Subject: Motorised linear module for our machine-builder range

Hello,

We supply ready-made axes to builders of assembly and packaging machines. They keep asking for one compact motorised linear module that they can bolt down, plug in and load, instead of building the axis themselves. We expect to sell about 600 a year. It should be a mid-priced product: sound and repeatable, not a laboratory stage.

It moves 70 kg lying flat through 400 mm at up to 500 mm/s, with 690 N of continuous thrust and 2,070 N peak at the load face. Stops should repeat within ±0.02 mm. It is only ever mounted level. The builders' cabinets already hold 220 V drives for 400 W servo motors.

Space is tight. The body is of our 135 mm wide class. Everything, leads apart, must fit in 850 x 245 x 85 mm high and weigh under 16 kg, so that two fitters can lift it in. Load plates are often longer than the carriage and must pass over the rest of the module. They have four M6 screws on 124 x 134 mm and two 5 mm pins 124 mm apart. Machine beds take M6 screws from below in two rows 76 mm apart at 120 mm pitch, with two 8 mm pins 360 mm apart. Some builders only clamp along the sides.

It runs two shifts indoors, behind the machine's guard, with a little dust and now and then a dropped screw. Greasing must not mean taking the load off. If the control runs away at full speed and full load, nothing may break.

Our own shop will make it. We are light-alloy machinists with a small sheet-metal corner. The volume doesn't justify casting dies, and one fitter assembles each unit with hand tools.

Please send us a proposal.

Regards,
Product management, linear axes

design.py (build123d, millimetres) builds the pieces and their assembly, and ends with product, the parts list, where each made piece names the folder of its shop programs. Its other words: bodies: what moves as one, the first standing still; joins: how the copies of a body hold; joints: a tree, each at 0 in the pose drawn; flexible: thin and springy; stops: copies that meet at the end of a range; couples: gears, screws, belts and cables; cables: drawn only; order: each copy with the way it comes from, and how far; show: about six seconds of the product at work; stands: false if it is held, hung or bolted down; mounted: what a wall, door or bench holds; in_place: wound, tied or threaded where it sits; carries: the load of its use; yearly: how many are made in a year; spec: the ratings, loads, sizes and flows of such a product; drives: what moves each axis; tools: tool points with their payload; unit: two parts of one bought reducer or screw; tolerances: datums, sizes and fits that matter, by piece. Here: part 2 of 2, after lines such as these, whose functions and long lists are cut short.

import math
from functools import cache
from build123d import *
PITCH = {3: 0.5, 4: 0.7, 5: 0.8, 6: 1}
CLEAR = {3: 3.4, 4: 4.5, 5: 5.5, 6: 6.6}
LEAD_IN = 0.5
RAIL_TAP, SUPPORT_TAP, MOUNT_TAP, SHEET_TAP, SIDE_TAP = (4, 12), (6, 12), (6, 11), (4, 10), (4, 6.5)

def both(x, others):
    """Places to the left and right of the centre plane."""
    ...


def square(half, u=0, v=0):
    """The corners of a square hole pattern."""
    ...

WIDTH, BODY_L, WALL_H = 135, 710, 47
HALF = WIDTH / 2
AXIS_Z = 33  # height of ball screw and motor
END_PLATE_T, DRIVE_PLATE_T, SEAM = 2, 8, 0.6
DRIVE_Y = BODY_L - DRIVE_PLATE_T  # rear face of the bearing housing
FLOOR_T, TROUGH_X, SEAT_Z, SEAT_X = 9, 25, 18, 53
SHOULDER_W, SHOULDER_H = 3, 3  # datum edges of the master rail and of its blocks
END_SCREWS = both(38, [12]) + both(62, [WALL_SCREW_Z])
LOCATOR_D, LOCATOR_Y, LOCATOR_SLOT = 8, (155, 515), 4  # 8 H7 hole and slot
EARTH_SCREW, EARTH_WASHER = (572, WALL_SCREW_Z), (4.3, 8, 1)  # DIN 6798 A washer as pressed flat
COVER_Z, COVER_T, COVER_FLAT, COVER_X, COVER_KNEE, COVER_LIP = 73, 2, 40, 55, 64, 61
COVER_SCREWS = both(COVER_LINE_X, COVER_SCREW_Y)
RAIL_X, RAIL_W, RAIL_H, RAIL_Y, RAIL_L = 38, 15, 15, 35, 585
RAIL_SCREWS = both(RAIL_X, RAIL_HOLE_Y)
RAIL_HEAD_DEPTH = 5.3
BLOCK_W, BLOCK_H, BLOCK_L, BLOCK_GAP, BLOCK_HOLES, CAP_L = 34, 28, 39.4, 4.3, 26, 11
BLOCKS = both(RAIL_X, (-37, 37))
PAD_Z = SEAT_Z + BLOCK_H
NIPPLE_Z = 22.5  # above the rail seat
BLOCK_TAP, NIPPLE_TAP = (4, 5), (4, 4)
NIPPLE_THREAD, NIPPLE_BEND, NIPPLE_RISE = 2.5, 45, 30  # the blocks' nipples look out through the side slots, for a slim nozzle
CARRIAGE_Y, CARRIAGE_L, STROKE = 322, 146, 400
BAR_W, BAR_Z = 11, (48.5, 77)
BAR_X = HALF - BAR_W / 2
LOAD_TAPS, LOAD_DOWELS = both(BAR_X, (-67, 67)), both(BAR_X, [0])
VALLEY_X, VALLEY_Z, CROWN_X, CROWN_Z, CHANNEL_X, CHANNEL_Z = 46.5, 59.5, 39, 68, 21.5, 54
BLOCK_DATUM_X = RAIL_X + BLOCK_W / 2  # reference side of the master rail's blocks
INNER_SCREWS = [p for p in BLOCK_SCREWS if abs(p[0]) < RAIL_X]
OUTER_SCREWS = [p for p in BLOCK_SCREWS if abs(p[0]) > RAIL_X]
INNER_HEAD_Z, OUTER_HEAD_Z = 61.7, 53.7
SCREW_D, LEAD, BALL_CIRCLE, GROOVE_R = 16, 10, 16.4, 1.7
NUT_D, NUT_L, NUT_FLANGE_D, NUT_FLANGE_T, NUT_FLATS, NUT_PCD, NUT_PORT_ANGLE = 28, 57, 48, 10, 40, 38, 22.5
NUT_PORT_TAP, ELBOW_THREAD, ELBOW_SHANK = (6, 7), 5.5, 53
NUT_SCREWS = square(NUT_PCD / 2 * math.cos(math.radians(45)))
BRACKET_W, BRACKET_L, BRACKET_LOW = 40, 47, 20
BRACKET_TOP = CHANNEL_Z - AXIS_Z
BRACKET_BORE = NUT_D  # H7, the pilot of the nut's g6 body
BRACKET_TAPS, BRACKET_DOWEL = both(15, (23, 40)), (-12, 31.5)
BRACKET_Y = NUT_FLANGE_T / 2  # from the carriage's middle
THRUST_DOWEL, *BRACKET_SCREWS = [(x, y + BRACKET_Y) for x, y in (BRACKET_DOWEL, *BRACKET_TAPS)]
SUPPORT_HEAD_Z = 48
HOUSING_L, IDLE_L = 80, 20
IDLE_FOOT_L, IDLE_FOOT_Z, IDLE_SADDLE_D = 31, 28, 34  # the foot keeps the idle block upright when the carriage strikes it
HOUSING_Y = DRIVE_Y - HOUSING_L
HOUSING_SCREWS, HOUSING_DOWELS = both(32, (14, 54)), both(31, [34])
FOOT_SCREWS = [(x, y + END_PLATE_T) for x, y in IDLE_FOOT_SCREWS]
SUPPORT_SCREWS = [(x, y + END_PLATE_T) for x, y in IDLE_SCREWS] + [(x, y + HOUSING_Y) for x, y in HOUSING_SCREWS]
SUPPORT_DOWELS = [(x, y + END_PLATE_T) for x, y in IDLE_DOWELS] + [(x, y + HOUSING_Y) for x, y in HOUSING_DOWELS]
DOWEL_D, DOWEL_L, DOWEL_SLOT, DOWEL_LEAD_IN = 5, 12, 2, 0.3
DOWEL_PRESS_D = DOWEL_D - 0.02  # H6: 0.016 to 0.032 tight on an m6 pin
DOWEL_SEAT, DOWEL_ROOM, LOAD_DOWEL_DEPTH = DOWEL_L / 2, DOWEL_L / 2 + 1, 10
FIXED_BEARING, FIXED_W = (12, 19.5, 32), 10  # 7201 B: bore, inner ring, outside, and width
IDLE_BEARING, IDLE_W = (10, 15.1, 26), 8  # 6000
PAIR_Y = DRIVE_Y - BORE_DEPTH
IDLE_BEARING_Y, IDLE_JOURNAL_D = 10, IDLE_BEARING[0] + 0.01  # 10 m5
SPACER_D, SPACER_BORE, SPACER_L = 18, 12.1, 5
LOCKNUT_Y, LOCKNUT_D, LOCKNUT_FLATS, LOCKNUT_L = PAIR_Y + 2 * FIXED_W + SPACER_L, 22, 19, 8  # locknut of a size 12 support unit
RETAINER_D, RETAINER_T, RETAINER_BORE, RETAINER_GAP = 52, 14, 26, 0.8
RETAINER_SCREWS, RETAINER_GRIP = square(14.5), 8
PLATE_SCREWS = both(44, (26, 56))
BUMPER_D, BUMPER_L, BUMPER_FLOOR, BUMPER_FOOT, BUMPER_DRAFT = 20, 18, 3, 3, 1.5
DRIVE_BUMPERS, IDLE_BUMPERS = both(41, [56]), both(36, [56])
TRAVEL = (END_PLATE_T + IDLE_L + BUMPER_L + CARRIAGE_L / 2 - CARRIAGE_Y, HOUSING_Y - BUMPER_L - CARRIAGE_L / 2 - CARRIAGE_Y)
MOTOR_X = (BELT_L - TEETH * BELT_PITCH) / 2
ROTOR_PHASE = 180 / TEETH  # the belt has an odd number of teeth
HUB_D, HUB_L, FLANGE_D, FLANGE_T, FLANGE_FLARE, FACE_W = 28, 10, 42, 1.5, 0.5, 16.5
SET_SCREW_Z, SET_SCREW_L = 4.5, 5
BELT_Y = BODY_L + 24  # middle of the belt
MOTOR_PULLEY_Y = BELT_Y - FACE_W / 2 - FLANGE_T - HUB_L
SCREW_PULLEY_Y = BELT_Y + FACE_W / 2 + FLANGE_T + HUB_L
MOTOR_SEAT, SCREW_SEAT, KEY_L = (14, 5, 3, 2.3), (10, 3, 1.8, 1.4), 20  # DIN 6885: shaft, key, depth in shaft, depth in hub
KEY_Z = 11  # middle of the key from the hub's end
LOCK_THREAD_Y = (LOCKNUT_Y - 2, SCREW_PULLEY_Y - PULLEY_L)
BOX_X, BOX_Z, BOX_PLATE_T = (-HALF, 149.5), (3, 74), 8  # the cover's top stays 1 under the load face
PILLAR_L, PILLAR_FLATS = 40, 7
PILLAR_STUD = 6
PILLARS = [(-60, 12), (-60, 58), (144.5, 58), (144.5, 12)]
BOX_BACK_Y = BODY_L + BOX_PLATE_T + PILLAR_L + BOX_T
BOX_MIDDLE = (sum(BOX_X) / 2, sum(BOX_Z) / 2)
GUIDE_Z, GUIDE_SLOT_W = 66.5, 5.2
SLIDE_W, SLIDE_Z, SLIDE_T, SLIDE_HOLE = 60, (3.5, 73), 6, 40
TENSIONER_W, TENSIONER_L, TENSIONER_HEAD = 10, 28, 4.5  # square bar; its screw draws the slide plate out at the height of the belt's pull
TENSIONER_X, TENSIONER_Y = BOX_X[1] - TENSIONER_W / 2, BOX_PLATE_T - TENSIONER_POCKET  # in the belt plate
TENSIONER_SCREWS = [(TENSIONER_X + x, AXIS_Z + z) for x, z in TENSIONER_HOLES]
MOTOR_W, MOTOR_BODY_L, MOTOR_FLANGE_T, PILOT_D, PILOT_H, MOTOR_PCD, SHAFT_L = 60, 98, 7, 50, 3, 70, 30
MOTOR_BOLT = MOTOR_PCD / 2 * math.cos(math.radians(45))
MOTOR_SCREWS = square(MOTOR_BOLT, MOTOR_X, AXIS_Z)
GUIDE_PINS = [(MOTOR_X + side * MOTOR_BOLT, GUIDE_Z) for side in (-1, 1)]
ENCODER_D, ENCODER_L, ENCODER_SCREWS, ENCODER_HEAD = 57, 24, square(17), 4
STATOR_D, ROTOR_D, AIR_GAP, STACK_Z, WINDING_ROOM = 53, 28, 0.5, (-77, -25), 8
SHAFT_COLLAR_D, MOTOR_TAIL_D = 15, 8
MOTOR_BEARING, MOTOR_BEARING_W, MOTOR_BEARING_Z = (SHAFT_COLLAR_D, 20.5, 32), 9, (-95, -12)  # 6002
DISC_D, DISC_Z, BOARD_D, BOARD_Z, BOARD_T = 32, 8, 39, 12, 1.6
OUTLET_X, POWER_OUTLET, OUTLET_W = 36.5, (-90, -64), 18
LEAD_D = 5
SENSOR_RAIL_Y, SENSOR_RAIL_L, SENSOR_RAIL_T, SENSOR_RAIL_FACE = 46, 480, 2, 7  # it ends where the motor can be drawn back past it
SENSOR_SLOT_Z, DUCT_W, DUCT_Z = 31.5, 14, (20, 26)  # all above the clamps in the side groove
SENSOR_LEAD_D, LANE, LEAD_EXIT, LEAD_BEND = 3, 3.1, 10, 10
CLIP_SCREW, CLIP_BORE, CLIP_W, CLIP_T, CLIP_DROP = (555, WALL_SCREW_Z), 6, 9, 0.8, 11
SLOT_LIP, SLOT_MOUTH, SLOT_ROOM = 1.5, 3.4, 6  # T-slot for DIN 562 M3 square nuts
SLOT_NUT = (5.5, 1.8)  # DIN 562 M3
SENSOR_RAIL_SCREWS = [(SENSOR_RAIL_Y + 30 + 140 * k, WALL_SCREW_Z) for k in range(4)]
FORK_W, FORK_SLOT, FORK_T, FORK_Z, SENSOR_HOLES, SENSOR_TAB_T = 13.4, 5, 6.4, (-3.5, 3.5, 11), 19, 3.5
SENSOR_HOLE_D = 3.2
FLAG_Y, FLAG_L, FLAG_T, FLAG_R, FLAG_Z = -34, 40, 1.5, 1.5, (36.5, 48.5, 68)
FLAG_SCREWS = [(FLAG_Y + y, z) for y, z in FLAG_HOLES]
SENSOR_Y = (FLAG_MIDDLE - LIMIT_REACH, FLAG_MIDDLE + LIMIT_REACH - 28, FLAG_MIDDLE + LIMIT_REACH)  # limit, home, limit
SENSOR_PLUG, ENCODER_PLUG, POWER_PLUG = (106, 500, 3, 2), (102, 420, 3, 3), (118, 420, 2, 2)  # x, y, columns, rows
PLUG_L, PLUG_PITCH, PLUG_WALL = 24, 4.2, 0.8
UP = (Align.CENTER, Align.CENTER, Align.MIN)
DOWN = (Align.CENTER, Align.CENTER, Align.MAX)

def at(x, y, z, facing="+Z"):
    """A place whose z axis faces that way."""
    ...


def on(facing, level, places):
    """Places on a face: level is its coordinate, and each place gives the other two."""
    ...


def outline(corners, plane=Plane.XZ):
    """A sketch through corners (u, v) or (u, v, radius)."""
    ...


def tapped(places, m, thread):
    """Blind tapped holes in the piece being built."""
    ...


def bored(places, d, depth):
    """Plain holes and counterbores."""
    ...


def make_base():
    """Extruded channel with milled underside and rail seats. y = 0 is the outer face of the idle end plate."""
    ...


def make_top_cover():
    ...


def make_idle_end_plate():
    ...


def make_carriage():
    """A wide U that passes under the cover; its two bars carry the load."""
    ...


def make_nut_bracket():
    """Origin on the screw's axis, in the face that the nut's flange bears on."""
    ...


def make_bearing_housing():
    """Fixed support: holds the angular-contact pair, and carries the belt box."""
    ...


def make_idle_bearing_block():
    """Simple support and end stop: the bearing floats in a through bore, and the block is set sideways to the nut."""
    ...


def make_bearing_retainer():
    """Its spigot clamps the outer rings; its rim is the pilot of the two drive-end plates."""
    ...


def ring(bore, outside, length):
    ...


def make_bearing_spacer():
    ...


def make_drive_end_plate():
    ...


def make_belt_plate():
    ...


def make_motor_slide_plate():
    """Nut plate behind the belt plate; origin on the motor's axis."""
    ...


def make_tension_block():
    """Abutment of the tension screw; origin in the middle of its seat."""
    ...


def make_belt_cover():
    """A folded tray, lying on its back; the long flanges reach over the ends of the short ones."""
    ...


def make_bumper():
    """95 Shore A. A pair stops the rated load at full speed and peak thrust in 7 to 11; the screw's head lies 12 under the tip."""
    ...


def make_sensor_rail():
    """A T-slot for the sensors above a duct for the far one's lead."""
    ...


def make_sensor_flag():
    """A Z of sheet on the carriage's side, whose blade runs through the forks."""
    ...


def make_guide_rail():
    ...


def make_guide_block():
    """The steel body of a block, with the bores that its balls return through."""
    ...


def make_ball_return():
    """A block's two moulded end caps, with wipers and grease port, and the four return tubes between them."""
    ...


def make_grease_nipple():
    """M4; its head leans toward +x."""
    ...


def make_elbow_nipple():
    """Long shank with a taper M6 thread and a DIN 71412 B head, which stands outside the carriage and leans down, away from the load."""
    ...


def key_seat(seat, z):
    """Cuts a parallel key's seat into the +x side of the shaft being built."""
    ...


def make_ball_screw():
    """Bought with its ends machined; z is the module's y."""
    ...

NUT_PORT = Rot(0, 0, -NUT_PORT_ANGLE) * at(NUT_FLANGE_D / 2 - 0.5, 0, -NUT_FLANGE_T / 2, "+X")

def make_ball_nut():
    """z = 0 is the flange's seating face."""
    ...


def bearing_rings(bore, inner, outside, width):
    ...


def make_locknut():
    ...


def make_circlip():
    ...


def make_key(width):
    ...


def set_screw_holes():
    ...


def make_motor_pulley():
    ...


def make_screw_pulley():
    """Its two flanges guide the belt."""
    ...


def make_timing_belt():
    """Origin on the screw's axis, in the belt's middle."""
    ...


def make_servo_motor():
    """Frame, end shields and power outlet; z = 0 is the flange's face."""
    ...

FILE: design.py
def make_motor_stator():
    """Lamination stack with its potted end windings."""
    (rear, front), bore, outside = STACK_Z, ROTOR_D / 2 + AIR_GAP, STATOR_D / 2
    with BuildPart() as stator:
        revolve(outline([(bore, rear), (bore + 2, rear), (bore + 2, rear - 7, 3), (outside - 2, rear - 7, 3), (outside - 2, rear), (outside, rear),
                         (outside, front), (outside - 2, front), (outside - 2, front + 7, 3), (bore + 2, front + 7, 3), (bore + 2, front), (bore, front)]), Axis.Z)
    return stator.part


def make_encoder_cap():
    """Covers the encoder and carries the outlet of its lead; z = 0 is the motor's rear face."""
    with BuildPart() as cap:
        with BuildSketch():
            Circle(ENCODER_D / 2)
            with Locations((OUTLET_X - 4, 0)):
                RectangleRounded(20, OUTLET_W, 2)
        extrude(amount=-ENCODER_L)
        fillet(cap.edges().group_by(Axis.Z)[0], 1)
        bored([Location()], BOARD_D, BOARD_Z + BOARD_T)
        bored([Location()], BOARD_D - 4, ENCODER_L - 2.5)
        bored(on("-Z", -ENCODER_L, ENCODER_SCREWS), CLEAR[3], ENCODER_L)
        bored(on("-Z", -ENCODER_L, ENCODER_SCREWS), 6, ENCODER_HEAD)
    return cap.part


def make_encoder_board():
    """The bought encoder's board: read head toward the disc, line driver and header behind."""
    with BuildPart() as board:
        Cylinder(BOARD_D / 2, BOARD_T, align=DOWN)
        with Locations((0, DISC_D / 2 - 3, 0)):
            Box(6, 5, BOARD_Z - DISC_Z - 1, align=UP)
        with Locations((-4, 0, -BOARD_T)):
            Box(4, 10, 1.6, align=DOWN)
        with Locations((11, 0, -BOARD_T)):
            Box(4, 14, 5, align=DOWN)
    return board.part


def make_encoder_disc():
    hub = MOTOR_TAIL_D / 2
    with BuildPart() as disc:
        revolve(outline([(hub, 0), (DISC_D / 2, 0), (DISC_D / 2, 1), (hub + 3, 1), (hub + 3, 6), (hub, 6)]), Axis.Z)
    return disc.part


def make_motor_shaft():
    """The rotor with its magnets, keyed shaft end and encoder tail."""
    shoulder, seat, collar, tail = MOTOR_PULLEY_Y - BODY_L, MOTOR_SEAT[0] / 2 - 0.005, SHAFT_COLLAR_D / 2, -MOTOR_BODY_L - DISC_Z
    with BuildPart() as shaft:
        revolve(outline([(0, tail), (MOTOR_TAIL_D / 2, tail), (MOTOR_TAIL_D / 2, MOTOR_BEARING_Z[0]), (collar, MOTOR_BEARING_Z[0]), (collar, STACK_Z[0]),
                         (ROTOR_D / 2, STACK_Z[0]), (ROTOR_D / 2, STACK_Z[1]), (collar, STACK_Z[1]), (collar, shoulder), (seat, shoulder),
                         (seat, SHAFT_L - LEAD_IN), (seat - LEAD_IN, SHAFT_L), (0, SHAFT_L)], Plane.YZ), Axis.Z)
        with Locations((0, 0, MOTOR_BEARING_Z[1])):  # shoulders for both bearings
            Cylinder(collar + 2, MOTOR_BEARING_Z[1] - MOTOR_BEARING_Z[0] - MOTOR_BEARING_W, align=DOWN)
        key_seat(MOTOR_SEAT, shoulder + KEY_Z)
    return shaft.part


def plug_entry(plug):
    """Where the lead enters a plug that lies on the machine's bed."""
    x, y, _, rows = plug
    return x, y, rows * PLUG_PITCH / 2 + PLUG_WALL


def make_plug(columns, rows):
    """Latching plug of 4.2 pitch (Mini-Universal Mate-N-Lok); one square silo keys it. Its lead enters at z = 0."""
    with BuildPart() as plug:
        with BuildSketch():
            RectangleRounded(columns * PLUG_PITCH + 2 * PLUG_WALL, rows * PLUG_PITCH + 2 * PLUG_WALL, PLUG_WALL)
        extrude(amount=PLUG_L - 9)
        with BuildSketch():
            with GridLocations(PLUG_PITCH, PLUG_PITCH, columns, rows):
                Circle(1.8)
            with Locations(((columns - 1) * PLUG_PITCH / 2, (rows - 1) * PLUG_PITCH / 2)):
                Rectangle(3.7, 3.7)
        extrude(amount=PLUG_L)
        with Locations((0, 0, PLUG_L)):
            with GridLocations(PLUG_PITCH, PLUG_PITCH, columns, rows):
                Hole(1, 8)
        top = rows * PLUG_PITCH / 2 + PLUG_WALL
        extrude(outline([(top, 9), (top + 1, 9), (top + 1, 3), (top + 2, 3), (top + 2, 21), (top + 1, 21), (top, 19), (top + 1, 19), (top + 1, 12), (top, 12)], Plane.YZ), 2, both=True)
    return plug.part


def make_fork_sensor():
    """Low T-shaped photo fork whose lead leaves underneath, clear of its screws; origin between its holes, on the mounting face."""
    low, throat, top = FORK_Z
    with BuildPart() as sensor:
        extrude(outline([(0, low), (FORK_W, low, 0.5), (FORK_W, top, 1), ((FORK_W + FORK_SLOT) / 2, top), ((FORK_W + FORK_SLOT) / 2, throat),
                         ((FORK_W - FORK_SLOT) / 2, throat), ((FORK_W - FORK_SLOT) / 2, top), (0, top, 1)]), FORK_T / 2, both=True)
        with BuildSketch(Plane.YZ):
            SlotCenterToCenter(SENSOR_HOLES, FORK_T)
            with Locations(*both(SENSOR_HOLES / 2, [0])):
                Circle(SENSOR_HOLE_D / 2, mode=Mode.SUBTRACT)
        extrude(amount=SENSOR_TAB_T)
    return sensor.part


def make_lead_clip():
    """Grips the three sensor leads; origin on its screw's axis, on the mounting face."""
    outside = CLIP_BORE / 2 + CLIP_T
    with BuildPart() as clip:
        with BuildSketch(Plane.XZ):
            with Locations((0, -CLIP_DROP)):
                Rectangle(2 * CLIP_T, CLIP_DROP + CLIP_W / 2, align=(Align.MIN, Align.MIN))
            with Locations((outside, -CLIP_DROP)):
                Circle(outside)
                Circle(CLIP_BORE / 2, mode=Mode.SUBTRACT)
        extrude(amount=CLIP_W / 2, both=True)
        bored([at(2 * CLIP_T, 0, 0, "+X")], CLEAR[4], 2 * CLIP_T)
    return clip.part


def make_earth_washer():
    return ring(*EARTH_WASHER)


def make_slot_nut():
    with BuildPart() as nut:
        Box(SLOT_NUT[0], SLOT_NUT[0], SLOT_NUT[1], align=DOWN)
        Hole(1.5)
    return nut.part


def make_pillar():
    with BuildPart() as pillar:
        with BuildSketch():
            RegularPolygon(PILLAR_FLATS / 2, 6, major_radius=False, rotation=30)
        extrude(amount=PILLAR_L)
        Cylinder(2, PILLAR_STUD, align=DOWN)
        tapped([at(0, 0, PILLAR_L)], *SHEET_TAP)
    return pillar.part


def make_dowel():
    with BuildPart() as pin:
        Cylinder(DOWEL_D / 2, DOWEL_L, align=UP)
        chamfer(pin.edges().filter_by(GeomType.CIRCLE), LEAD_IN)
    return pin.part


def shank(m, length):
    tip = min(0.12 * m, 0.6)
    return [(0, -length), (m / 2 - tip, -length), (m / 2, tip - length), (m / 2, 0)]


def socket_screw(profile, key, depth):
    with BuildPart() as screw:
        revolve(outline(profile), Axis.Z)
        with BuildSketch(Plane.XY.offset(profile[-1][1])):
            RegularPolygon(key / 2, 6, major_radius=False)
        extrude(amount=-depth, mode=Mode.SUBTRACT)
    return screw.part


@cache
def make_cap_screw(m, length):
    """ISO 4762"""
    head, key = {3: (5.5, 2.5), 4: (7, 3), 5: (8.5, 4), 6: (10, 5)}[m]
    return socket_screw([*shank(m, length), (head / 2, 0), (head / 2, 0.9 * m), (0.45 * head, m), (0, m)], key, 0.55 * m)


@cache
def make_button_screw(length):
    """ISO 7380 M4"""
    return socket_screw([*shank(4, length), (3.8, 0), (3.8, 0.5), (2.5, 2.2, 2), (0, 2.2)], 2.5, 1.4)


@cache
def make_set_screw():
    """ISO 4026 M4"""
    return socket_screw([*shank(4, SET_SCREW_L), (0, 0)], 2, 2)


def set_screws(hub, seat):
    """One bears on the key, the other on the shaft a quarter turn away."""
    shaft, key, depth, _ = seat
    return [hub * at(shaft / 2 - depth + key + SET_SCREW_L, 0, SET_SCREW_Z, "+X"), hub * at(0, shaft / 2 + SET_SCREW_L, SET_SCREW_Z, "+Y")]


if __name__ == "__main__":
    rail, block, ball_return, nipple = make_guide_rail(), make_guide_block(), make_ball_return(), make_grease_nipple()
    dowel, spacer, bumper = make_dowel(), make_bearing_spacer(), make_bumper()
    pillar, sensor, slot_nut = make_pillar(), make_fork_sensor(), make_slot_nut()
    fixed_inner, fixed_outer = bearing_rings(*FIXED_BEARING, FIXED_W)
    idle_inner, idle_outer = bearing_rings(*IDLE_BEARING, IDLE_W)
    motor_inner, motor_outer = bearing_rings(*MOTOR_BEARING, MOTOR_BEARING_W)
    nut_place = at(0, CARRIAGE_Y + BRACKET_Y, AXIS_Z, "+Y")
    motor_place = at(MOTOR_X, BODY_L, AXIS_Z, "+Y")
    rotor_place = motor_place * Rot(0, 0, ROTOR_PHASE)
    screw_hub, motor_hub = at(0, SCREW_PULLEY_Y, AXIS_Z, "-Y"), rotor_place * Pos(0, 0, MOTOR_PULLEY_Y - BODY_L)
    pair = [at(0, PAIR_Y + k * FIXED_W, AXIS_Z, "+Y") for k in (0, 1)]
    carried = Pos(0, CARRIAGE_Y, 0)
    block_places = [carried * at(x, y, SEAT_Z) * Rot(0, 0, 0 if y > 0 else 180) for x, y in BLOCKS]
    nipple_turns = [Rot(0, 0, -NIPPLE_RISE if x * y > 0 else 180 + NIPPLE_RISE) for x, y in BLOCKS]
    sensor_holes = [(y + side * SENSOR_HOLES / 2, SENSOR_SLOT_Z) for y in SENSOR_Y for side in (-1, 1)]
    assembly = Compound(children=[
        Location() * make_base(),  # Base-1
        Location() * make_top_cover(),  # Top cover-1
        Location() * make_idle_end_plate(),  # Idle end plate-1
        at(0, END_PLATE_T, 0) * make_idle_bearing_block(),  # Idle bearing block-1
        at(0, HOUSING_Y, 0) * make_bearing_housing(),  # Bearing housing-1
        at(0, DRIVE_Y, 0) * make_drive_end_plate(),  # Drive end plate-1
        at(0, BODY_L, 0) * make_belt_plate(),  # Belt plate-1
        at(MOTOR_X, BODY_L + BOX_PLATE_T, AXIS_Z) * make_motor_slide_plate(),  # Motor slide plate-1
        at(TENSIONER_X, BODY_L + TENSIONER_Y, AXIS_Z) * make_tension_block(),  # Tension block-1
        at(BOX_MIDDLE[0], BOX_BACK_Y, BOX_MIDDLE[1], "-Y") * make_belt_cover(),  # Belt cover-1
        carried * make_carriage(),  # Carriage-1
        at(0, CARRIAGE_Y + BRACKET_Y, AXIS_Z) * make_nut_bracket(),  # Nut bracket-1
        *[at(x, y, SEAT_Z) * rail for x, y in both(RAIL_X, [RAIL_Y])],  # Guide rail
        *[p * block for p in block_places],  # Guide block
        *[p * ball_return for p in block_places],  # Ball return
        *[p * at(0, BLOCK_L / 2 + CAP_L, NIPPLE_Z, "+Y") * turn * nipple for p, turn in zip(block_places, nipple_turns)],  # Grease nipple
        nut_place * NUT_PORT * make_elbow_nipple(),  # Elbow nipple-1
        at(0, 0, AXIS_Z, "+Y") * make_ball_screw(),  # Ball screw-1
        nut_place * make_ball_nut(),  # Ball nut-1
        *[p * fixed_inner for p in pair],  # Fixed bearing inner ring
        *[p * fixed_outer for p in pair],  # Fixed bearing outer ring
        at(0, IDLE_BEARING_Y, AXIS_Z, "+Y") * idle_inner,  # Idle bearing inner ring-1
        at(0, IDLE_BEARING_Y, AXIS_Z, "+Y") * idle_outer,  # Idle bearing outer ring-1
        at(0, IDLE_BEARING_Y, AXIS_Z, "-Y") * make_circlip(),  # Circlip-1
        *[at(0, y - SPACER_L, AXIS_Z, "+Y") * spacer for y in (PAIR_Y, LOCKNUT_Y)],  # Bearing spacer
        at(0, LOCKNUT_Y, AXIS_Z, "+Y") * make_locknut(),  # Locknut-1
        at(0, PAIR_Y + 2 * FIXED_W, AXIS_Z, "+Y") * make_bearing_retainer(),  # Bearing retainer-1
        *[p * bumper for p in on("+Y", END_PLATE_T + IDLE_L, IDLE_BUMPERS) + on("-Y", HOUSING_Y, DRIVE_BUMPERS)],  # Bumper
        motor_place * make_servo_motor(),  # Servo motor-1
        motor_place * make_motor_stator(),  # Motor stator-1
        rotor_place * make_motor_shaft(),  # Motor shaft-1
        *[rotor_place * Pos(0, 0, z) * motor_inner for z in MOTOR_BEARING_Z],  # Motor bearing inner ring
        *[motor_place * Pos(0, 0, z) * motor_outer for z in MOTOR_BEARING_Z],  # Motor bearing outer ring
        rotor_place * Pos(0, 0, -MOTOR_BODY_L - DISC_Z) * make_encoder_disc(),  # Encoder disc-1
        motor_place * Pos(0, 0, -MOTOR_BODY_L - BOARD_Z) * make_encoder_board(),  # Encoder board-1
        motor_place * Pos(0, 0, -MOTOR_BODY_L) * make_encoder_cap(),  # Encoder cap-1
        screw_hub * make_screw_pulley(),  # Screw pulley-1
        motor_hub * make_motor_pulley(),  # Motor pulley-1
        screw_hub * at(SCREW_SEAT[0] / 2 - SCREW_SEAT[2], 0, KEY_Z, "+X") * make_key(SCREW_SEAT[1]),  # Screw key-1
        motor_hub * at(MOTOR_SEAT[0] / 2 - MOTOR_SEAT[2], 0, KEY_Z, "+X") * make_key(MOTOR_SEAT[1]),  # Motor key-1
        at(0, BELT_Y, AXIS_Z) * make_timing_belt(),  # Timing belt-1
        *[p * pillar for p in on("+Y", BODY_L + BOX_PLATE_T, PILLARS)],  # Cover pillar
        at(HALF, SENSOR_RAIL_Y, 0) * make_sensor_rail(),  # Sensor rail-1
        at(HALF, CARRIAGE_Y + FLAG_Y, 0) * make_sensor_flag(),  # Sensor flag-1
        *[at(HALF + SENSOR_RAIL_FACE, y, SENSOR_SLOT_Z) * sensor for y in SENSOR_Y],  # Fork sensor
        *[p * slot_nut for p in on("+X", HALF + SENSOR_RAIL_FACE - SLOT_LIP, sensor_holes)],  # Slot nut
        at(HALF, *CLIP_SCREW) * make_lead_clip(),  # Lead clip-1
        at(HALF + 2 * CLIP_T, *CLIP_SCREW, "+X") * make_button_screw(10),  # Clip screw-1
        at(HALF, *EARTH_SCREW, "+X") * make_earth_washer(),  # Earth washer-1
        at(HALF + EARTH_WASHER[2], *EARTH_SCREW, "+X") * make_button_screw(10),  # Earth screw-1
        at(*plug_entry(POWER_PLUG), "-Y") * make_plug(*POWER_PLUG[2:]),  # Power plug-1
        at(*plug_entry(ENCODER_PLUG), "-Y") * make_plug(*ENCODER_PLUG[2:]),  # Encoder plug-1
        at(*plug_entry(SENSOR_PLUG), "-Y") * make_plug(*SENSOR_PLUG[2:]),  # Sensor plug-1
        *[p * dowel for p in on("+Z", SEAT_Z - DOWEL_SEAT, SUPPORT_DOWELS)],  # Dowel
        carried * at(*THRUST_DOWEL, CHANNEL_Z - DOWEL_SEAT) * dowel,  # Dowel-5
        *[p * dowel for p in on("-Y", BODY_L + BOX_PLATE_T + SLIDE_T, GUIDE_PINS)],  # Guide pin
        *[p * make_cap_screw(4, 20) for p in on("+Z", SEAT_Z + RAIL_H - RAIL_HEAD_DEPTH, RAIL_SCREWS)],  # Rail screw
        *[carried * p * make_cap_screw(4, 20) for p in on("+Z", INNER_HEAD_Z, INNER_SCREWS)],  # Inner block screw
        *[carried * p * make_cap_screw(4, 12) for p in on("+Z", OUTER_HEAD_Z, OUTER_SCREWS)],  # Outer block screw
        *[carried * p * make_cap_screw(5, 16) for p in on("+Z", INNER_HEAD_Z, BRACKET_SCREWS)],  # Bracket screw
        *[nut_place * p * make_cap_screw(5, 20) for p in on("-Z", -NUT_FLANGE_T, NUT_SCREWS)],  # Nut flange screw
        *[p * make_cap_screw(6, 40) for p in on("+Z", SUPPORT_HEAD_Z, SUPPORT_SCREWS)],  # Support screw
        *[p * make_cap_screw(6, 20) for p in on("+Z", IDLE_FOOT_Z, FOOT_SCREWS)],  # Foot screw
        *[at(x, DRIVE_Y + RETAINER_GAP + RETAINER_GRIP, AXIS_Z + z, "+Y") * make_cap_screw(4, 16) for x, z in RETAINER_SCREWS],  # Retainer screw
        *[p * make_cap_screw(5, 25) for p in on("+Y", BODY_L + BOX_PLATE_T, PLATE_SCREWS)],  # Plate screw
        *[p * make_cap_screw(5, 20) for p in on("-Y", BODY_L - MOTOR_FLANGE_T, MOTOR_SCREWS)],  # Motor screw
        *[p * make_cap_screw(4, 16) for p in on("+Y", BODY_L + TENSIONER_Y + TENSIONER_W, TENSIONER_SCREWS)],  # Tension block screw
        at(BOX_X[1] - TENSIONER_HEAD, BODY_L + BOX_PLATE_T + SLIDE_T / 2, AXIS_Z, "+X") * make_cap_screw(4, 16),  # Tension screw-1
        *[motor_place * p * make_cap_screw(3, 25) for p in on("-Z", ENCODER_HEAD - ENCODER_L - MOTOR_BODY_L, ENCODER_SCREWS)],  # Encoder screw
        *[p * Pos(0, 0, BUMPER_FLOOR) * make_cap_screw(3, 10) for p in on("+Y", END_PLATE_T + IDLE_L, IDLE_BUMPERS) + on("-Y", HOUSING_Y, DRIVE_BUMPERS)],  # Bumper screw
        *[p * make_cap_screw(3, 8) for p in on("+X", HALF + SENSOR_RAIL_FACE + SENSOR_TAB_T, sensor_holes)],  # Sensor screw
        *[p * make_set_screw() for p in set_screws(screw_hub, SCREW_SEAT) + set_screws(motor_hub, MOTOR_SEAT)],  # Set screw
        at(0, LOCKNUT_Y + LOCKNUT_L / 2, AXIS_Z + FIXED_BEARING[0] / 2 + SET_SCREW_L) * make_set_screw(),  # Set screw-5
        *[p * make_button_screw(10) for p in on("+Z", COVER_Z, COVER_SCREWS)],  # Top cover screw
        *[p * make_button_screw(10) for p in on("-Y", 0, END_SCREWS)],  # End plate screw
        *[p * make_button_screw(10) for p in on("+Y", BOX_BACK_Y, PILLARS)],  # Belt cover screw
        *[p * make_button_screw(10) for p in on("+X", HALF + SENSOR_RAIL_T, SENSOR_RAIL_SCREWS)],  # Sensor rail screw
        *[carried * p * make_button_screw(6) for p in on("+X", HALF + FLAG_T, FLAG_SCREWS)],  # Flag screw
    ])


# ---------------------------------------------------------------- product
def copies(name, last, first=1):
    return [f"{name}-{k}" for k in range(first, last + 1)]


def put(names, facing, travel):
    way = [0, 0, 0]
    way["XYZ".index(facing[1])] = int(facing[0] + "1")
    return {"put": [names] if isinstance(names, str) else names, "from": way, "travel": travel}


def put_radially(name, angle, travel):
    """From across the travel, so many degrees above +x."""
    return {"put": [name], "from": [math.cos(math.radians(angle)), 0, math.sin(math.radians(angle))], "travel": travel}


def threads(places, m, depth, male=False, pitch=None):
    return [{"male": male, "d": m, "pitch": pitch or PITCH[m], "from": list(p.position), "to": list((p * Pos(0, 0, -depth)).position)} for p in places]


def made(folder, material, finish, **more):
    return {"folder": folder, "material": material, "finish": finish, **more}


def dowel_holes(places, z, d=DOWEL_D, size="H7", position=0.08):
    return [{"at": [x, y, z], "d": d, "size": size, "position": position} for x, y in places]


def bearing_seat(y, z, d):
    return {"at": [0, y, z], "d": d, "size": "H7", "position": 0.03, "ra": 0.8}


def faces(place, *points):
    return [{"at": list(p), "place": place} for p in points]


def cable(d, *points):
    return {"d": d, "finish": "black rubber", "through": [["frame", list(p), list(way)] for p, way in points]}


def sensor_lead(k):
    """Out of the fork's underside, through the clip, and round to the sensor plug. The far lead runs in the duct; the next passes outside the last one."""
    y, x, end, clip_y = SENSOR_Y[k], HALF + SENSOR_RAIL_FACE + LEAD_EXIT, SENSOR_RAIL_Y + SENSOR_RAIL_L, CLIP_SCREW[0]
    along, back, down, under = (0, 1, 0), (0, -1, 0), (0, 0, -1), SENSOR_SLOT_Z + FORK_Z[0]
    lane, floor = HALF + DUCT_W - SENSOR_RAIL_T - LANE, DUCT_Z[0] + SENSOR_RAIL_T + LANE / 2
    run = ([((x, y + 38, SENSOR_SLOT_Z), along), ((lane, y + 60, DUCT_Z[1] + LANE), (0, 1, -0.3)), ((lane, y + 85, floor), along), ((lane, end, floor), along)],
           [((x + 2 * LANE, end - 5, floor), along)],
           [])[k]
    angle, spread = math.radians((210, 90, 330)[k]), LANE / math.sqrt(3)
    u, z = HALF + CLIP_T + CLIP_BORE / 2 + spread * math.cos(angle), CLIP_SCREW[1] - CLIP_DROP + spread * math.sin(angle)
    pin, turn_y = SENSOR_PLUG[0] + PLUG_PITCH * (1, 0, -1)[k], clip_y + CLIP_W / 2
    return cable(SENSOR_LEAD_D, ((x, y, under), down), ((x, y + LEAD_BEND, under - LEAD_BEND), along), *run,
                 ((u, clip_y - CLIP_W / 2, z), along), ((u, turn_y, z), along),
                 (((u + pin) / 2, turn_y + (pin - u) / 2, z), (1, 0, 0)), ((pin, turn_y, z), back), ((pin, *plug_entry(SENSOR_PLUG)[1:]), back))


def guide_block(k):
    return [f"Guide block-{k}", f"Ball return-{k}"]


EXTRUDED, PLATE, SHEET = "aluminium 6063-T6", "aluminium 6061-T6", "aluminium 5052-H32"
GUIDE = "profile rail guide size 15, HGR15 x 585 with HGH15CA blocks, accuracy class H, light preload"
BALL_SCREW = "ball screw SFU1610, 16 mm, 10 mm lead, rolled C7, ends machined"
SERVO = "AC servo motor 400 W 220 V, 60 flange, 1.27 N m, 3000 rpm, with 2500-line encoder"
# With 690 N of thrust and 200 N from the belt, the pair (7.6 kN each, load centres 28 apart) lasts 14,000 km.
ANGULAR = "angular contact ball bearing 7201 B 2RS, 12 x 32 x 10, 40 degrees, matched back to back"
FLOATING = "deep groove ball bearing 6000 2RS C3, 10 x 26 x 8"  # C3 keeps its radial play on the m5 journal
ENCODER_Y = BODY_L - MOTOR_BODY_L - ENCODER_L / 2
MASTER_SEAT, MASTER_EDGE = [RAIL_X, BODY_L / 2, SEAT_Z], [RAIL_X + RAIL_W / 2, BODY_L / 2, SEAT_Z + SHOULDER_H / 2]

product = {
    "name": "Ball-screw linear module 135 x 400 with folded servo motor (single-axis robot)",
    "yearly": 600,
    "pieces": {
        "Base": made("base", EXTRUDED, "anodised aluminium"),
        "Top cover": made("top_cover", EXTRUDED, "anodised aluminium"),
        "Idle end plate": made("idle_end_plate", SHEET, "#55565a paint"),
        "Idle bearing block": made("idle_bearing_block", PLATE, "#1c1c1e anodised"),
        "Bearing housing": made("bearing_housing", PLATE, "#1c1c1e anodised"),
        "Drive end plate": made("drive_end_plate", PLATE, "anodised aluminium"),
        "Belt plate": made("belt_plate", PLATE, "anodised aluminium"),
        "Motor slide plate": made("motor_slide_plate", "mild steel S235", "zinc steel"),
        "Tension block": made("tension_block", PLATE, "aluminium"),
        "Belt cover": made("belt_cover", SHEET, "#55565a paint"),
        "Carriage": made("carriage", EXTRUDED, "anodised aluminium"),
        "Nut bracket": made("nut_bracket", PLATE, "aluminium"),
        "Bearing spacer": made("bearing_spacer", "steel C45", "blackened steel"),
        "Bearing retainer": made("bearing_retainer", "steel C45", "blackened steel"),
        "Bumper": made("bumper", "TPU", "#e3d9ae plastic"),
        "Sensor rail": made("sensor_rail", EXTRUDED, "anodised aluminium"),
        "Sensor flag": made("sensor_flag", "steel DC01", "zinc steel"),
        "Guide rail": {"bought": GUIDE, "material": "steel", "finish": "blackened steel", "grams": 850},
        "Guide block": {"bought": GUIDE, "material": "steel", "finish": "steel", "grams": 160, "threads": threads(on("+Z", BLOCK_H, square(BLOCK_HOLES / 2)), *BLOCK_TAP)},
        "Ball return": {"bought": GUIDE, "material": "acetal (POM)", "finish": "black plastic", "grams": 20, "threads": threads(on("+Y", BLOCK_L / 2 + CAP_L, [(0, NIPPLE_Z)]), *NIPPLE_TAP)},
        "Grease nipple": {"bought": "grease nipple M4, 45 degrees", "material": "brass", "finish": "brass", "grams": 2, "threads": threads([Location()], 4, NIPPLE_THREAD, male=True)},
        "Ball screw": {"bought": BALL_SCREW, "material": "steel", "finish": "steel", "grams": 1010,
                       "threads": threads([at(0, 0, LOCK_THREAD_Y[1])], 12, LOCK_THREAD_Y[1] - LOCK_THREAD_Y[0], male=True, pitch=1)},
        "Ball nut": {"bought": BALL_SCREW, "material": "steel", "finish": "steel", "grams": 250, "threads": threads([NUT_PORT], *NUT_PORT_TAP)},
        "Elbow nipple": {"bought": "extended grease nipple M6 x 53, DIN 71412 B head, 45 degrees", "material": "steel", "finish": "zinc steel", "grams": 19,
                         "threads": threads([Location()], 6, ELBOW_THREAD, male=True)},
        "Fixed bearing inner ring": {"bought": ANGULAR, "material": "steel", "finish": "steel", "grams": 12},
        "Fixed bearing outer ring": {"bought": ANGULAR, "material": "steel", "finish": "steel", "grams": 24},
        "Idle bearing inner ring": {"bought": FLOATING, "material": "steel", "finish": "steel", "grams": 6},
        "Idle bearing outer ring": {"bought": FLOATING, "material": "steel", "finish": "steel", "grams": 13},
        "Circlip": {"bought": "circlip DIN 471 10 x 1", "material": "spring steel", "finish": "blackened steel", "grams": 0.4, "flexible": True},
        "Locknut": {"bought": "bearing locknut M12 x 1", "material": "steel", "finish": "blackened steel", "grams": 15,
                    "threads": threads([at(0, 0, LOCKNUT_L)], 12, LOCKNUT_L, pitch=1) + threads([at(0, -LOCKNUT_D / 2, LOCKNUT_L / 2, "-Y")], 4, SET_SCREW_L)},
        "Servo motor": {"bought": SERVO, "material": "aluminium", "finish": "black paint", "grams": 330, "threads": threads(on("-Z", -MOTOR_BODY_L, ENCODER_SCREWS), 3, 8)},
        "Motor shaft": {"bought": SERVO, "material": "steel", "finish": "steel", "grams": 340},
        "Motor stator": {"bought": SERVO, "material": "electrical steel M270-35A", "finish": "copper", "grams": 500},
        "Motor bearing inner ring": {"bought": SERVO, "material": "steel", "finish": "steel", "grams": 10},
        "Motor bearing outer ring": {"bought": SERVO, "material": "steel", "finish": "steel", "grams": 20},
        "Encoder disc": {"bought": SERVO, "material": "stainless steel 304", "finish": "chrome", "grams": 8},
        "Encoder board": {"bought": SERVO, "material": "FR4", "finish": "green plastic", "grams": 6},
        "Encoder cap": {"bought": SERVO, "material": "PBT-GF30", "finish": "black plastic", "grams": 56},
        "Screw pulley": {"bought": "timing pulley HTD 24-5M-15, two flanges, bore 10 H7 with keyway", "material": "aluminium", "finish": "anodised aluminium", "grams": 62,
                         "threads": threads(set_screw_holes(), 4, (HUB_D - SCREW_SEAT[0]) / 2)},
        "Motor pulley": {"bought": "timing pulley HTD 24-5M-15, no flanges, bore 14 H7 with keyway", "material": "aluminium", "finish": "anodised aluminium", "grams": 52,
                         "threads": threads(set_screw_holes(), 4, (HUB_D - MOTOR_SEAT[0]) / 2)},
        "Screw key": {"bought": "parallel key DIN 6885 A 3 x 3 x 20", "material": "steel", "finish": "steel", "grams": 1.4},
        "Motor key": {"bought": "parallel key DIN 6885 A 5 x 5 x 20", "material": "steel", "finish": "steel", "grams": 3.7},
        "Timing belt": {"bought": "timing belt HTD 335-5M-15, 5 mm pitch", "material": "rubber", "finish": "black rubber", "grams": 19},
        "Cover pillar": {"bought": "hexagon spacer M4 x 40, male-female", "material": "steel", "finish": "zinc steel", "grams": 13,
                         "threads": threads([Location()], 4, PILLAR_STUD, male=True) + threads([at(0, 0, PILLAR_L)], *SHEET_TAP)},
        "Fork sensor": {"bought": "photo fork sensor, low T shape, 5 mm slot, 24 V 35 mA, NPN, with bottom lead", "material": "PBT-GF30", "finish": "black plastic", "grams": 3},
        "Slot nut": {"bought": "square nut DIN 562 M3", "material": "steel", "finish": "zinc steel", "grams": 0.3, "threads": threads([Location()], 3, SLOT_NUT[1])},
        "Power plug": {"bought": "keyed plug, 4-way, 4.2 pitch, 600 V 9 A", "material": "PA6", "finish": "white plastic", "grams": 3},
        "Encoder plug": {"bought": "keyed plug, 9-way, 4.2 pitch", "material": "PA6", "finish": "white plastic", "grams": 5},
        "Sensor plug": {"bought": "keyed plug, 6-way, 4.2 pitch", "material": "PA6", "finish": "white plastic", "grams": 4},
        "Lead clip": {"bought": "P-clip 6 x 9 for M4, plastic-dipped steel", "material": "steel", "finish": "black plastic", "grams": 2},
        "Clip screw": {"bought": "ISO7380 M4x10", "finish": "stainless steel"},
        "Earth washer": {"bought": "serrated washer DIN 6798 A 4.3", "material": "stainless steel 304", "finish": "stainless steel", "grams": 0.2},
        "Earth screw": {"bought": "ISO7380 M4x10", "finish": "stainless steel"},
        "Dowel": {"bought": "ISO2338 5x12"},
        "Guide pin": {"bought": "ISO2338 5x12"},
        # Set screws, cover pillars, and the screws of nut, bracket, blocks, retainer, motor, tensioner, bumpers and flag go in with medium thread lock.
        "Rail screw": {"bought": "ISO4762 M4x20", "finish": "zinc steel"},
        "Inner block screw": {"bought": "ISO4762 M4x20"},
        "Outer block screw": {"bought": "ISO4762 M4x12"},
        "Bracket screw": {"bought": "ISO4762 M5x16"},
        "Nut flange screw": {"bought": "ISO4762 M5x20"},
        "Support screw": {"bought": "ISO4762 M6x40"},
        "Foot screw": {"bought": "ISO4762 M6x20"},
        "Retainer screw": {"bought": "ISO4762 M4x16"},
        "Plate screw": {"bought": "ISO4762 M5x25"},
        "Motor screw": {"bought": "ISO4762 M5x20", "finish": "zinc steel"},
        "Tension block screw": {"bought": "ISO4762 M4x16"},
        "Tension screw": {"bought": "ISO4762 M4x16"},
        "Encoder screw": {"bought": "ISO4762 M3x25", "finish": "zinc steel"},
        "Bumper screw": {"bought": "ISO4762 M3x10"},
        "Sensor screw": {"bought": "ISO4762 M3x8"},
        "Set screw": {"bought": "ISO4026 M4x5"},  # the fifth comes with the locknut and has a brass pad on the thread
        "Top cover screw": {"bought": "ISO7380 M4x10", "finish": "stainless steel"},
        "End plate screw": {"bought": "ISO7380 M4x10", "finish": "stainless steel"},
        "Belt cover screw": {"bought": "ISO7380 M4x10", "finish": "stainless steel"},
        "Sensor rail screw": {"bought": "ISO7380 M4x10", "finish": "stainless steel"},
        "Flag screw": {"bought": "ISO7380 M4x6", "finish": "stainless steel"},
    },
    "bodies": {
        "frame": ["Base-1"],
        "carriage": ["Carriage-1", "Nut bracket-1", "Ball nut-1", "Sensor flag-1", *copies("Guide block", 4), *copies("Ball return", 4),
                     *copies("Grease nipple", 4), "Elbow nipple-1", "Dowel-5",
                     *copies("Inner block screw", 8), *copies("Outer block screw", 8), *copies("Bracket screw", 4), *copies("Nut flange screw", 4), *copies("Flag screw", 2)],
        "screw": ["Ball screw-1", *copies("Fixed bearing inner ring", 2), "Idle bearing inner ring-1", "Circlip-1", *copies("Bearing spacer", 2), "Locknut-1",
                  "Screw pulley-1", "Screw key-1", "Set screw-1", "Set screw-2", "Set screw-5"],
        "rotor": ["Motor shaft-1", *copies("Motor bearing inner ring", 2), "Encoder disc-1", "Motor pulley-1", "Motor key-1", "Set screw-3", "Set screw-4"],
    },

    "joins": [
        *[[pin, "Base-1", "press"] for pin in copies("Dowel", 4)],
        ["Dowel-5", "Nut bracket-1", "press"],
        *[[pin, "Motor slide plate-1", "press"] for pin in copies("Guide pin", 2)],
        ["Idle bearing inner ring-1", "Ball screw-1", "press"],
        ["Circlip-1", "Ball screw-1", "snap"],  # opened with pliers and let into its groove
    ],
    "joints": [
        # The range is from bumper to bumper; the controller uses the middle 400 of it.
        {"name": "travel", "type": "slide", "on": "frame", "moves": "carriage", "at": [0, CARRIAGE_Y, AXIS_Z], "axis": [0, 1, 0], "range": list(TRAVEL)},
        {"name": "screw", "type": "hinge", "on": "frame", "moves": "screw", "at": [0, PAIR_Y + FIXED_W, AXIS_Z], "axis": [0, 1, 0]},
        {"name": "rotor", "type": "hinge", "on": "frame", "moves": "rotor", "at": [MOTOR_X, BODY_L, AXIS_Z], "axis": [0, 1, 0]},
    ],
    "stops": [
        {"joint": "travel", "at": TRAVEL[0], "between": ["Carriage-1", "Bumper-1"]},
        {"joint": "travel", "at": TRAVEL[1], "between": ["Carriage-1", "Bumper-3"]},
    ],
    "couples": [
        {"follows": "screw", "drive": "travel", "ratio": -360 / LEAD, "between": ["Ball screw-1", "Ball nut-1"], "unit": True},
        {"follows": "rotor", "drive": "screw", "between": ["Motor pulley-1", "Screw pulley-1"], "belt": "Timing belt-1", "ratio": 1},
    ],
    # Thrust: 2 pi x 1.27 N m (3.82 peak) x 0.9 for the screw x 0.96 for the belt / 10 mm.
    "drives": [{"joint": "travel", "by": ["Servo motor-1", "Motor shaft-1"], "rated": 690, "peak": 2070, "speed": 500, "brake": False}],
    "tools": [{"on": "Carriage-1", "at": [0, CARRIAGE_Y, BAR_Z[1]], "payload_kg": 70}],
    # The servo drive, safety relay and supplies stand in the machine's cabinet; the module ends at three keyed plugs.
    #   220 V three-phase from the drive, 2.8 A rated, 8.4 A peak: motor U, V, W and earth, 4 x 0.75 mm2, power plug (9 A).
    #   The drive's current limit and thermal model guard the motor against overload, behind the cabinet's breaker.
    #   5 V, 0.2 A from the drive's encoder port: encoder supply and A, B, Z pairs, shielded, encoder plug.
    #   24 V, 0.1 A from the control supply: three fork sensors, to the drive's home and two limit inputs, sensor plug.
    #   The sensors' L wires go to 24 V in the plug, so the limits conduct while their beams are clear.
    #   The motor's frame is earthed through its lead; the body takes the machine's earth wire under its own screw on the motor side.
    #   The machine's stop button cuts the drive's torque through the safety relay. No brake, no fan: the module is for level use.
    #   The side slots are open, so it runs behind the machine's guard.
    "cables": [
        cable(LEAD_D, ((MOTOR_X + OUTLET_X, BODY_L + POWER_OUTLET[1], AXIS_Z), (0, 1, 0)), ((141, 685, 46), (0, 1, 0.3)), ((159, 706, 51), (1, 0.35, 0)),
              ((179, 709, 32), (0, -0.15, -1)), ((168, 680, 4), (-0.4, -1, -0.1)), ((143, 590, 3), (-0.3, -1, 0)),
              ((127, 510, 3), (-0.1, -1, 0)), (plug_entry(POWER_PLUG), (0, -1, 0))),
        cable(LEAD_D, ((MOTOR_X + OUTLET_X, ENCODER_Y, AXIS_Z - OUTLET_W / 2), (0, 0, -1)), ((130, 584, 6), (-0.7, -1, 0)),
              ((120, 540, 3), (0, -1, 0)), ((118, 475, 3), (-0.1, -1, 0)), (plug_entry(ENCODER_PLUG), (0, -1, 0))),
        *[sensor_lead(k) for k in range(len(SENSOR_Y))],
    ],
    "order": [
        {"put": ["Base-1"]},
        put(copies("Guide rail", 2), "+Z", 40),
        put(copies("Rail screw", 20), "+Z", 50),
        *[put(guide_block(k), "-Y", 420) for k in (2, 4)],
        put(["Grease nipple-2", "Grease nipple-4"], "+Y", 10),
        *[put(guide_block(k), "-Y", 340) for k in (1, 3)],
        put(["Grease nipple-1", "Grease nipple-3"], "-Y", 10),
        put(copies("Dowel", 4), "+Z", 40),
        {"group": "bracket", "steps": [{"put": ["Nut bracket-1"]}, put("Dowel-5", "+Z", 15)]},
        {"group": "spindle", "steps": [
            {"put": ["Ball screw-1", "Ball nut-1"]},
            put("@bracket", "+Y", 440),
            put(copies("Nut flange screw", 4), "-Y", 30),  # tightened here, on the bench: the bracket's bore centres the nut
            put("Bearing spacer-1", "+Y", 90)]},
        {"group": "screw unit", "steps": [
            {"put": ["Bearing housing-1"]},
            put(copies("Bumper", 4, 3), "-Y", 20),
            put(copies("Bumper screw", 4, 3), "-Y", 30),
            *[put([f"Fixed bearing inner ring-{k}", f"Fixed bearing outer ring-{k}"], "+Y", 30) for k in (1, 2)],
            put("@spindle", "-Y", 160),
            put("Bearing spacer-2", "+Y", 70),
            put("Locknut-1", "+Y", 60),
            put("Set screw-5", "+Z", 40),
            put("Bearing retainer-1", "+Y", 70),
            put(copies("Retainer screw", 4), "+Y", 70),
            put(["Idle bearing inner ring-1", "Idle bearing outer ring-1"], "-Y", 20),
            put("Circlip-1", "-Y", 10),
            put("Idle bearing block-1", "-Y", 40)]},
        put("@screw unit", "+Z", 60),
        put(copies("Support screw", 6, 3), "+Z", 70),
        put("Carriage-1", "+Z", 40),
        put(copies("Inner block screw", 8) + copies("Outer block screw", 8), "+Z", 40),  # with the shoulder pressed against the master rail's blocks
        put(copies("Bracket screw", 4), "+Z", 40),  # with the carriage at the drive end, where the fixed pair sets the nut sideways
        put(copies("Support screw", 2) + copies("Foot screw", 2), "+Z", 70),  # with the carriage at the idle end, where the nut sets the block sideways
        put(copies("Bumper", 2), "+Y", 20),
        put(copies("Bumper screw", 2), "+Y", 30),
        put_radially("Elbow nipple-1", NUT_PORT_ANGLE, 70),
        put("Drive end plate-1", "+Y", 60),
        put("Belt plate-1", "+Y", 60),
        put(copies("Plate screw", 4), "+Y", 70),
        put("Screw key-1", "+X", 10),
        put("Screw pulley-1", "+Y", 40),
        put("Set screw-1", "+X", 20),
        put("Set screw-2", "+Z", 20),
        {"group": "slide", "steps": [{"put": ["Motor slide plate-1"]}, put(copies("Guide pin", 2), "-Y", 15)]},
        put("@slide", "+Y", 50),
        put("Tension block-1", "+Y", 20),
        put(copies("Tension block screw", 2), "+Y", 30),
        {"put": ["Timing belt-1"], "in_place": "wound"},  # an endless belt, hung slack between the screw pulley's flanges
        {"group": "motor", "steps": [
            {"put": ["Servo motor-1", "Motor stator-1", "Motor shaft-1", *copies("Motor bearing inner ring", 2), *copies("Motor bearing outer ring", 2),
                     "Encoder disc-1", "Encoder board-1", "Encoder cap-1"]},
            put(copies("Encoder screw", 4), "-Y", 40),  # the motor comes with these fitted
            put_radially("Motor key-1", -ROTOR_PHASE, 10),
            put("Motor pulley-1", "+Y", 40),
            put_radially("Set screw-3", -ROTOR_PHASE, 30),
            put_radially("Set screw-4", -ROTOR_PHASE - 90, 30)]},
        put("@motor", "-Y", 45),  # at the inner end of its slots; the plain pulley enters the belt's loop
        put(["Motor screw-2", "Motor screw-3"], "-Y", 140),  # snug, so that the motor slides flat on the plate
        put("Tension screw-1", "+X", 30),  # drawn up to 100 N a span: a plucked span sounds 195 Hz
        put(["Motor screw-1", "Motor screw-4"], "-Y", 140),  # all four are tightened now
        put(copies("Cover pillar", 4), "+Y", 20),
        put("Belt cover-1", "+Y", 60),
        put(copies("Belt cover screw", 4), "+Y", 20),
        put("Sensor rail-1", "+X", 30),
        put(copies("Sensor rail screw", 4), "+X", 30),
        *[put(f"Slot nut-{k}", "-Y", SENSOR_RAIL_L + 10) for k in range(6, 0, -1)],
        put(copies("Fork sensor", 3), "+X", 30),
        put(copies("Sensor screw", 6), "+X", 30),
        put("Lead clip-1", "+X", 30),
        put("Clip screw-1", "+X", 30),
        put("Earth washer-1", "+X", 30),
        put("Earth screw-1", "+X", 30),
        put("Sensor flag-1", "+X", 30),
        put(copies("Flag screw", 2), "+X", 30),
        put("Top cover-1", "+Z", 30),
        put(copies("Top cover screw", 4), "+Z", 20),
        put("Idle end plate-1", "-Y", 20),
        put(copies("End plate screw", 4), "-Y", 20),
        put(["Power plug-1", "Encoder plug-1", "Sensor plug-1"], "+Z", 80),  # the first two come on the motor's leads, the third is crimped to the sensors'
    ],
    "show": [
        {"move": {"travel": sum(TRAVEL) / 2 + STROKE / 2}, "seconds": 1.2},
        {"move": {"travel": sum(TRAVEL) / 2 - STROKE / 2}, "seconds": 2},
        {"move": {"travel": -STROKE / 4}, "seconds": 0.8},
        {"move": {"travel": STROKE / 4}, "seconds": 1.2},
        {"move": {"travel": 0}, "seconds": 0.8},
    ],
    # Seat and guide (0.03 each), carriage, bracket and support (0.015 each) keep the nut within 0.05 of the screw's height, by root sum square.
    # Both rail seats are cut by one tool at one level; the second rail is set parallel to the master rail within 0.025.
    "tolerances": {
        "Base": {"general": "ISO 2768-mK", "datums": [MASTER_SEAT, MASTER_EDGE],
                 "features": [*faces(0.03, MASTER_SEAT, (-RAIL_X, BODY_L / 2, SEAT_Z), MASTER_EDGE, (0, BODY_L / 2, 0)),
                              *dowel_holes(SUPPORT_DOWELS, SEAT_Z - DOWEL_SEAT / 2, DOWEL_PRESS_D, "H6"),
                              *dowel_holes([(0, LOCATOR_Y[0]), (0, LOCATOR_Y[1] + LOCATOR_SLOT / 2)], FLOOR_T / 2, LOCATOR_D)]},
        "Nut bracket": {"general": "ISO 2768-mK", "datums": [[0, BRACKET_L / 2, BRACKET_TOP], [0, 0, 3 - BRACKET_LOW]],
                        "features": [bearing_seat(BRACKET_L / 2, 0, BRACKET_BORE), *faces(0.015, (0, 0, 3 - BRACKET_LOW)),
                                     *dowel_holes([BRACKET_DOWEL], BRACKET_TOP - DOWEL_SEAT / 2, DOWEL_PRESS_D, "H6")]},
        "Motor slide plate": {"general": "ISO 2768-mK", "datums": [[0, 0, GUIDE_Z - AXIS_Z]],
                              "features": dowel_holes(both(MOTOR_BOLT, [SLIDE_T / 2]), GUIDE_Z - AXIS_Z, DOWEL_PRESS_D, "H6")},
        "Bearing housing": {"general": "ISO 2768-mK", "datums": [[RAIL_X, HOUSING_L / 2, SEAT_Z], [RAIL_X, HOUSING_L, AXIS_Z]],
                            "features": [*dowel_holes(HOUSING_DOWELS[:1], SEAT_Z + DOWEL_SEAT / 2, position=0.04),
                                         bearing_seat(HOUSING_L - FIXED_W, AXIS_Z, FIXED_BEARING[2])]},
        "Idle bearing block": {"general": "ISO 2768-mK", "datums": [[RAIL_X, IDLE_L, SEAT_Z], [RAIL_X, IDLE_L, AXIS_Z]],
                               "features": [bearing_seat(IDLE_L / 2, AXIS_Z, IDLE_BEARING[2])]},
        "Carriage": {"general": "ISO 2768-mK", "datums": [[RAIL_X, CARRIAGE_L / 4, PAD_Z], [BLOCK_DATUM_X, CARRIAGE_L / 4, PAD_Z - SHOULDER_H / 2]],
                     "features": [*faces(0.015, (-RAIL_X, CARRIAGE_L / 4, PAD_Z), (0, 0, CHANNEL_Z)),
                                  *faces(0.03, *[(x, y, BAR_Z[1]) for x, y in both(BAR_X, [DOWEL_D - 1])]),
                                  *dowel_holes(LOAD_DOWELS, BAR_Z[1] - LOAD_DOWEL_DEPTH / 2, position=0.04)]},
    },
    "carries": [{"on": ["Carriage-1"], "newtons": 690}],
    "stands": False,
    "mounted": ["Base-1"],
    "spec": {"grams": 13800, "volts": 220, "watts": 400, "rpm": 3000,
             "loads": [{"on": "Carriage-1", "newtons": 2070, "way": [0, 1, 0], "at": [BAR_X, CARRIAGE_Y, BAR_Z[1]]}, {"joint": "screw", "newton_metres": 3.82}]},
}
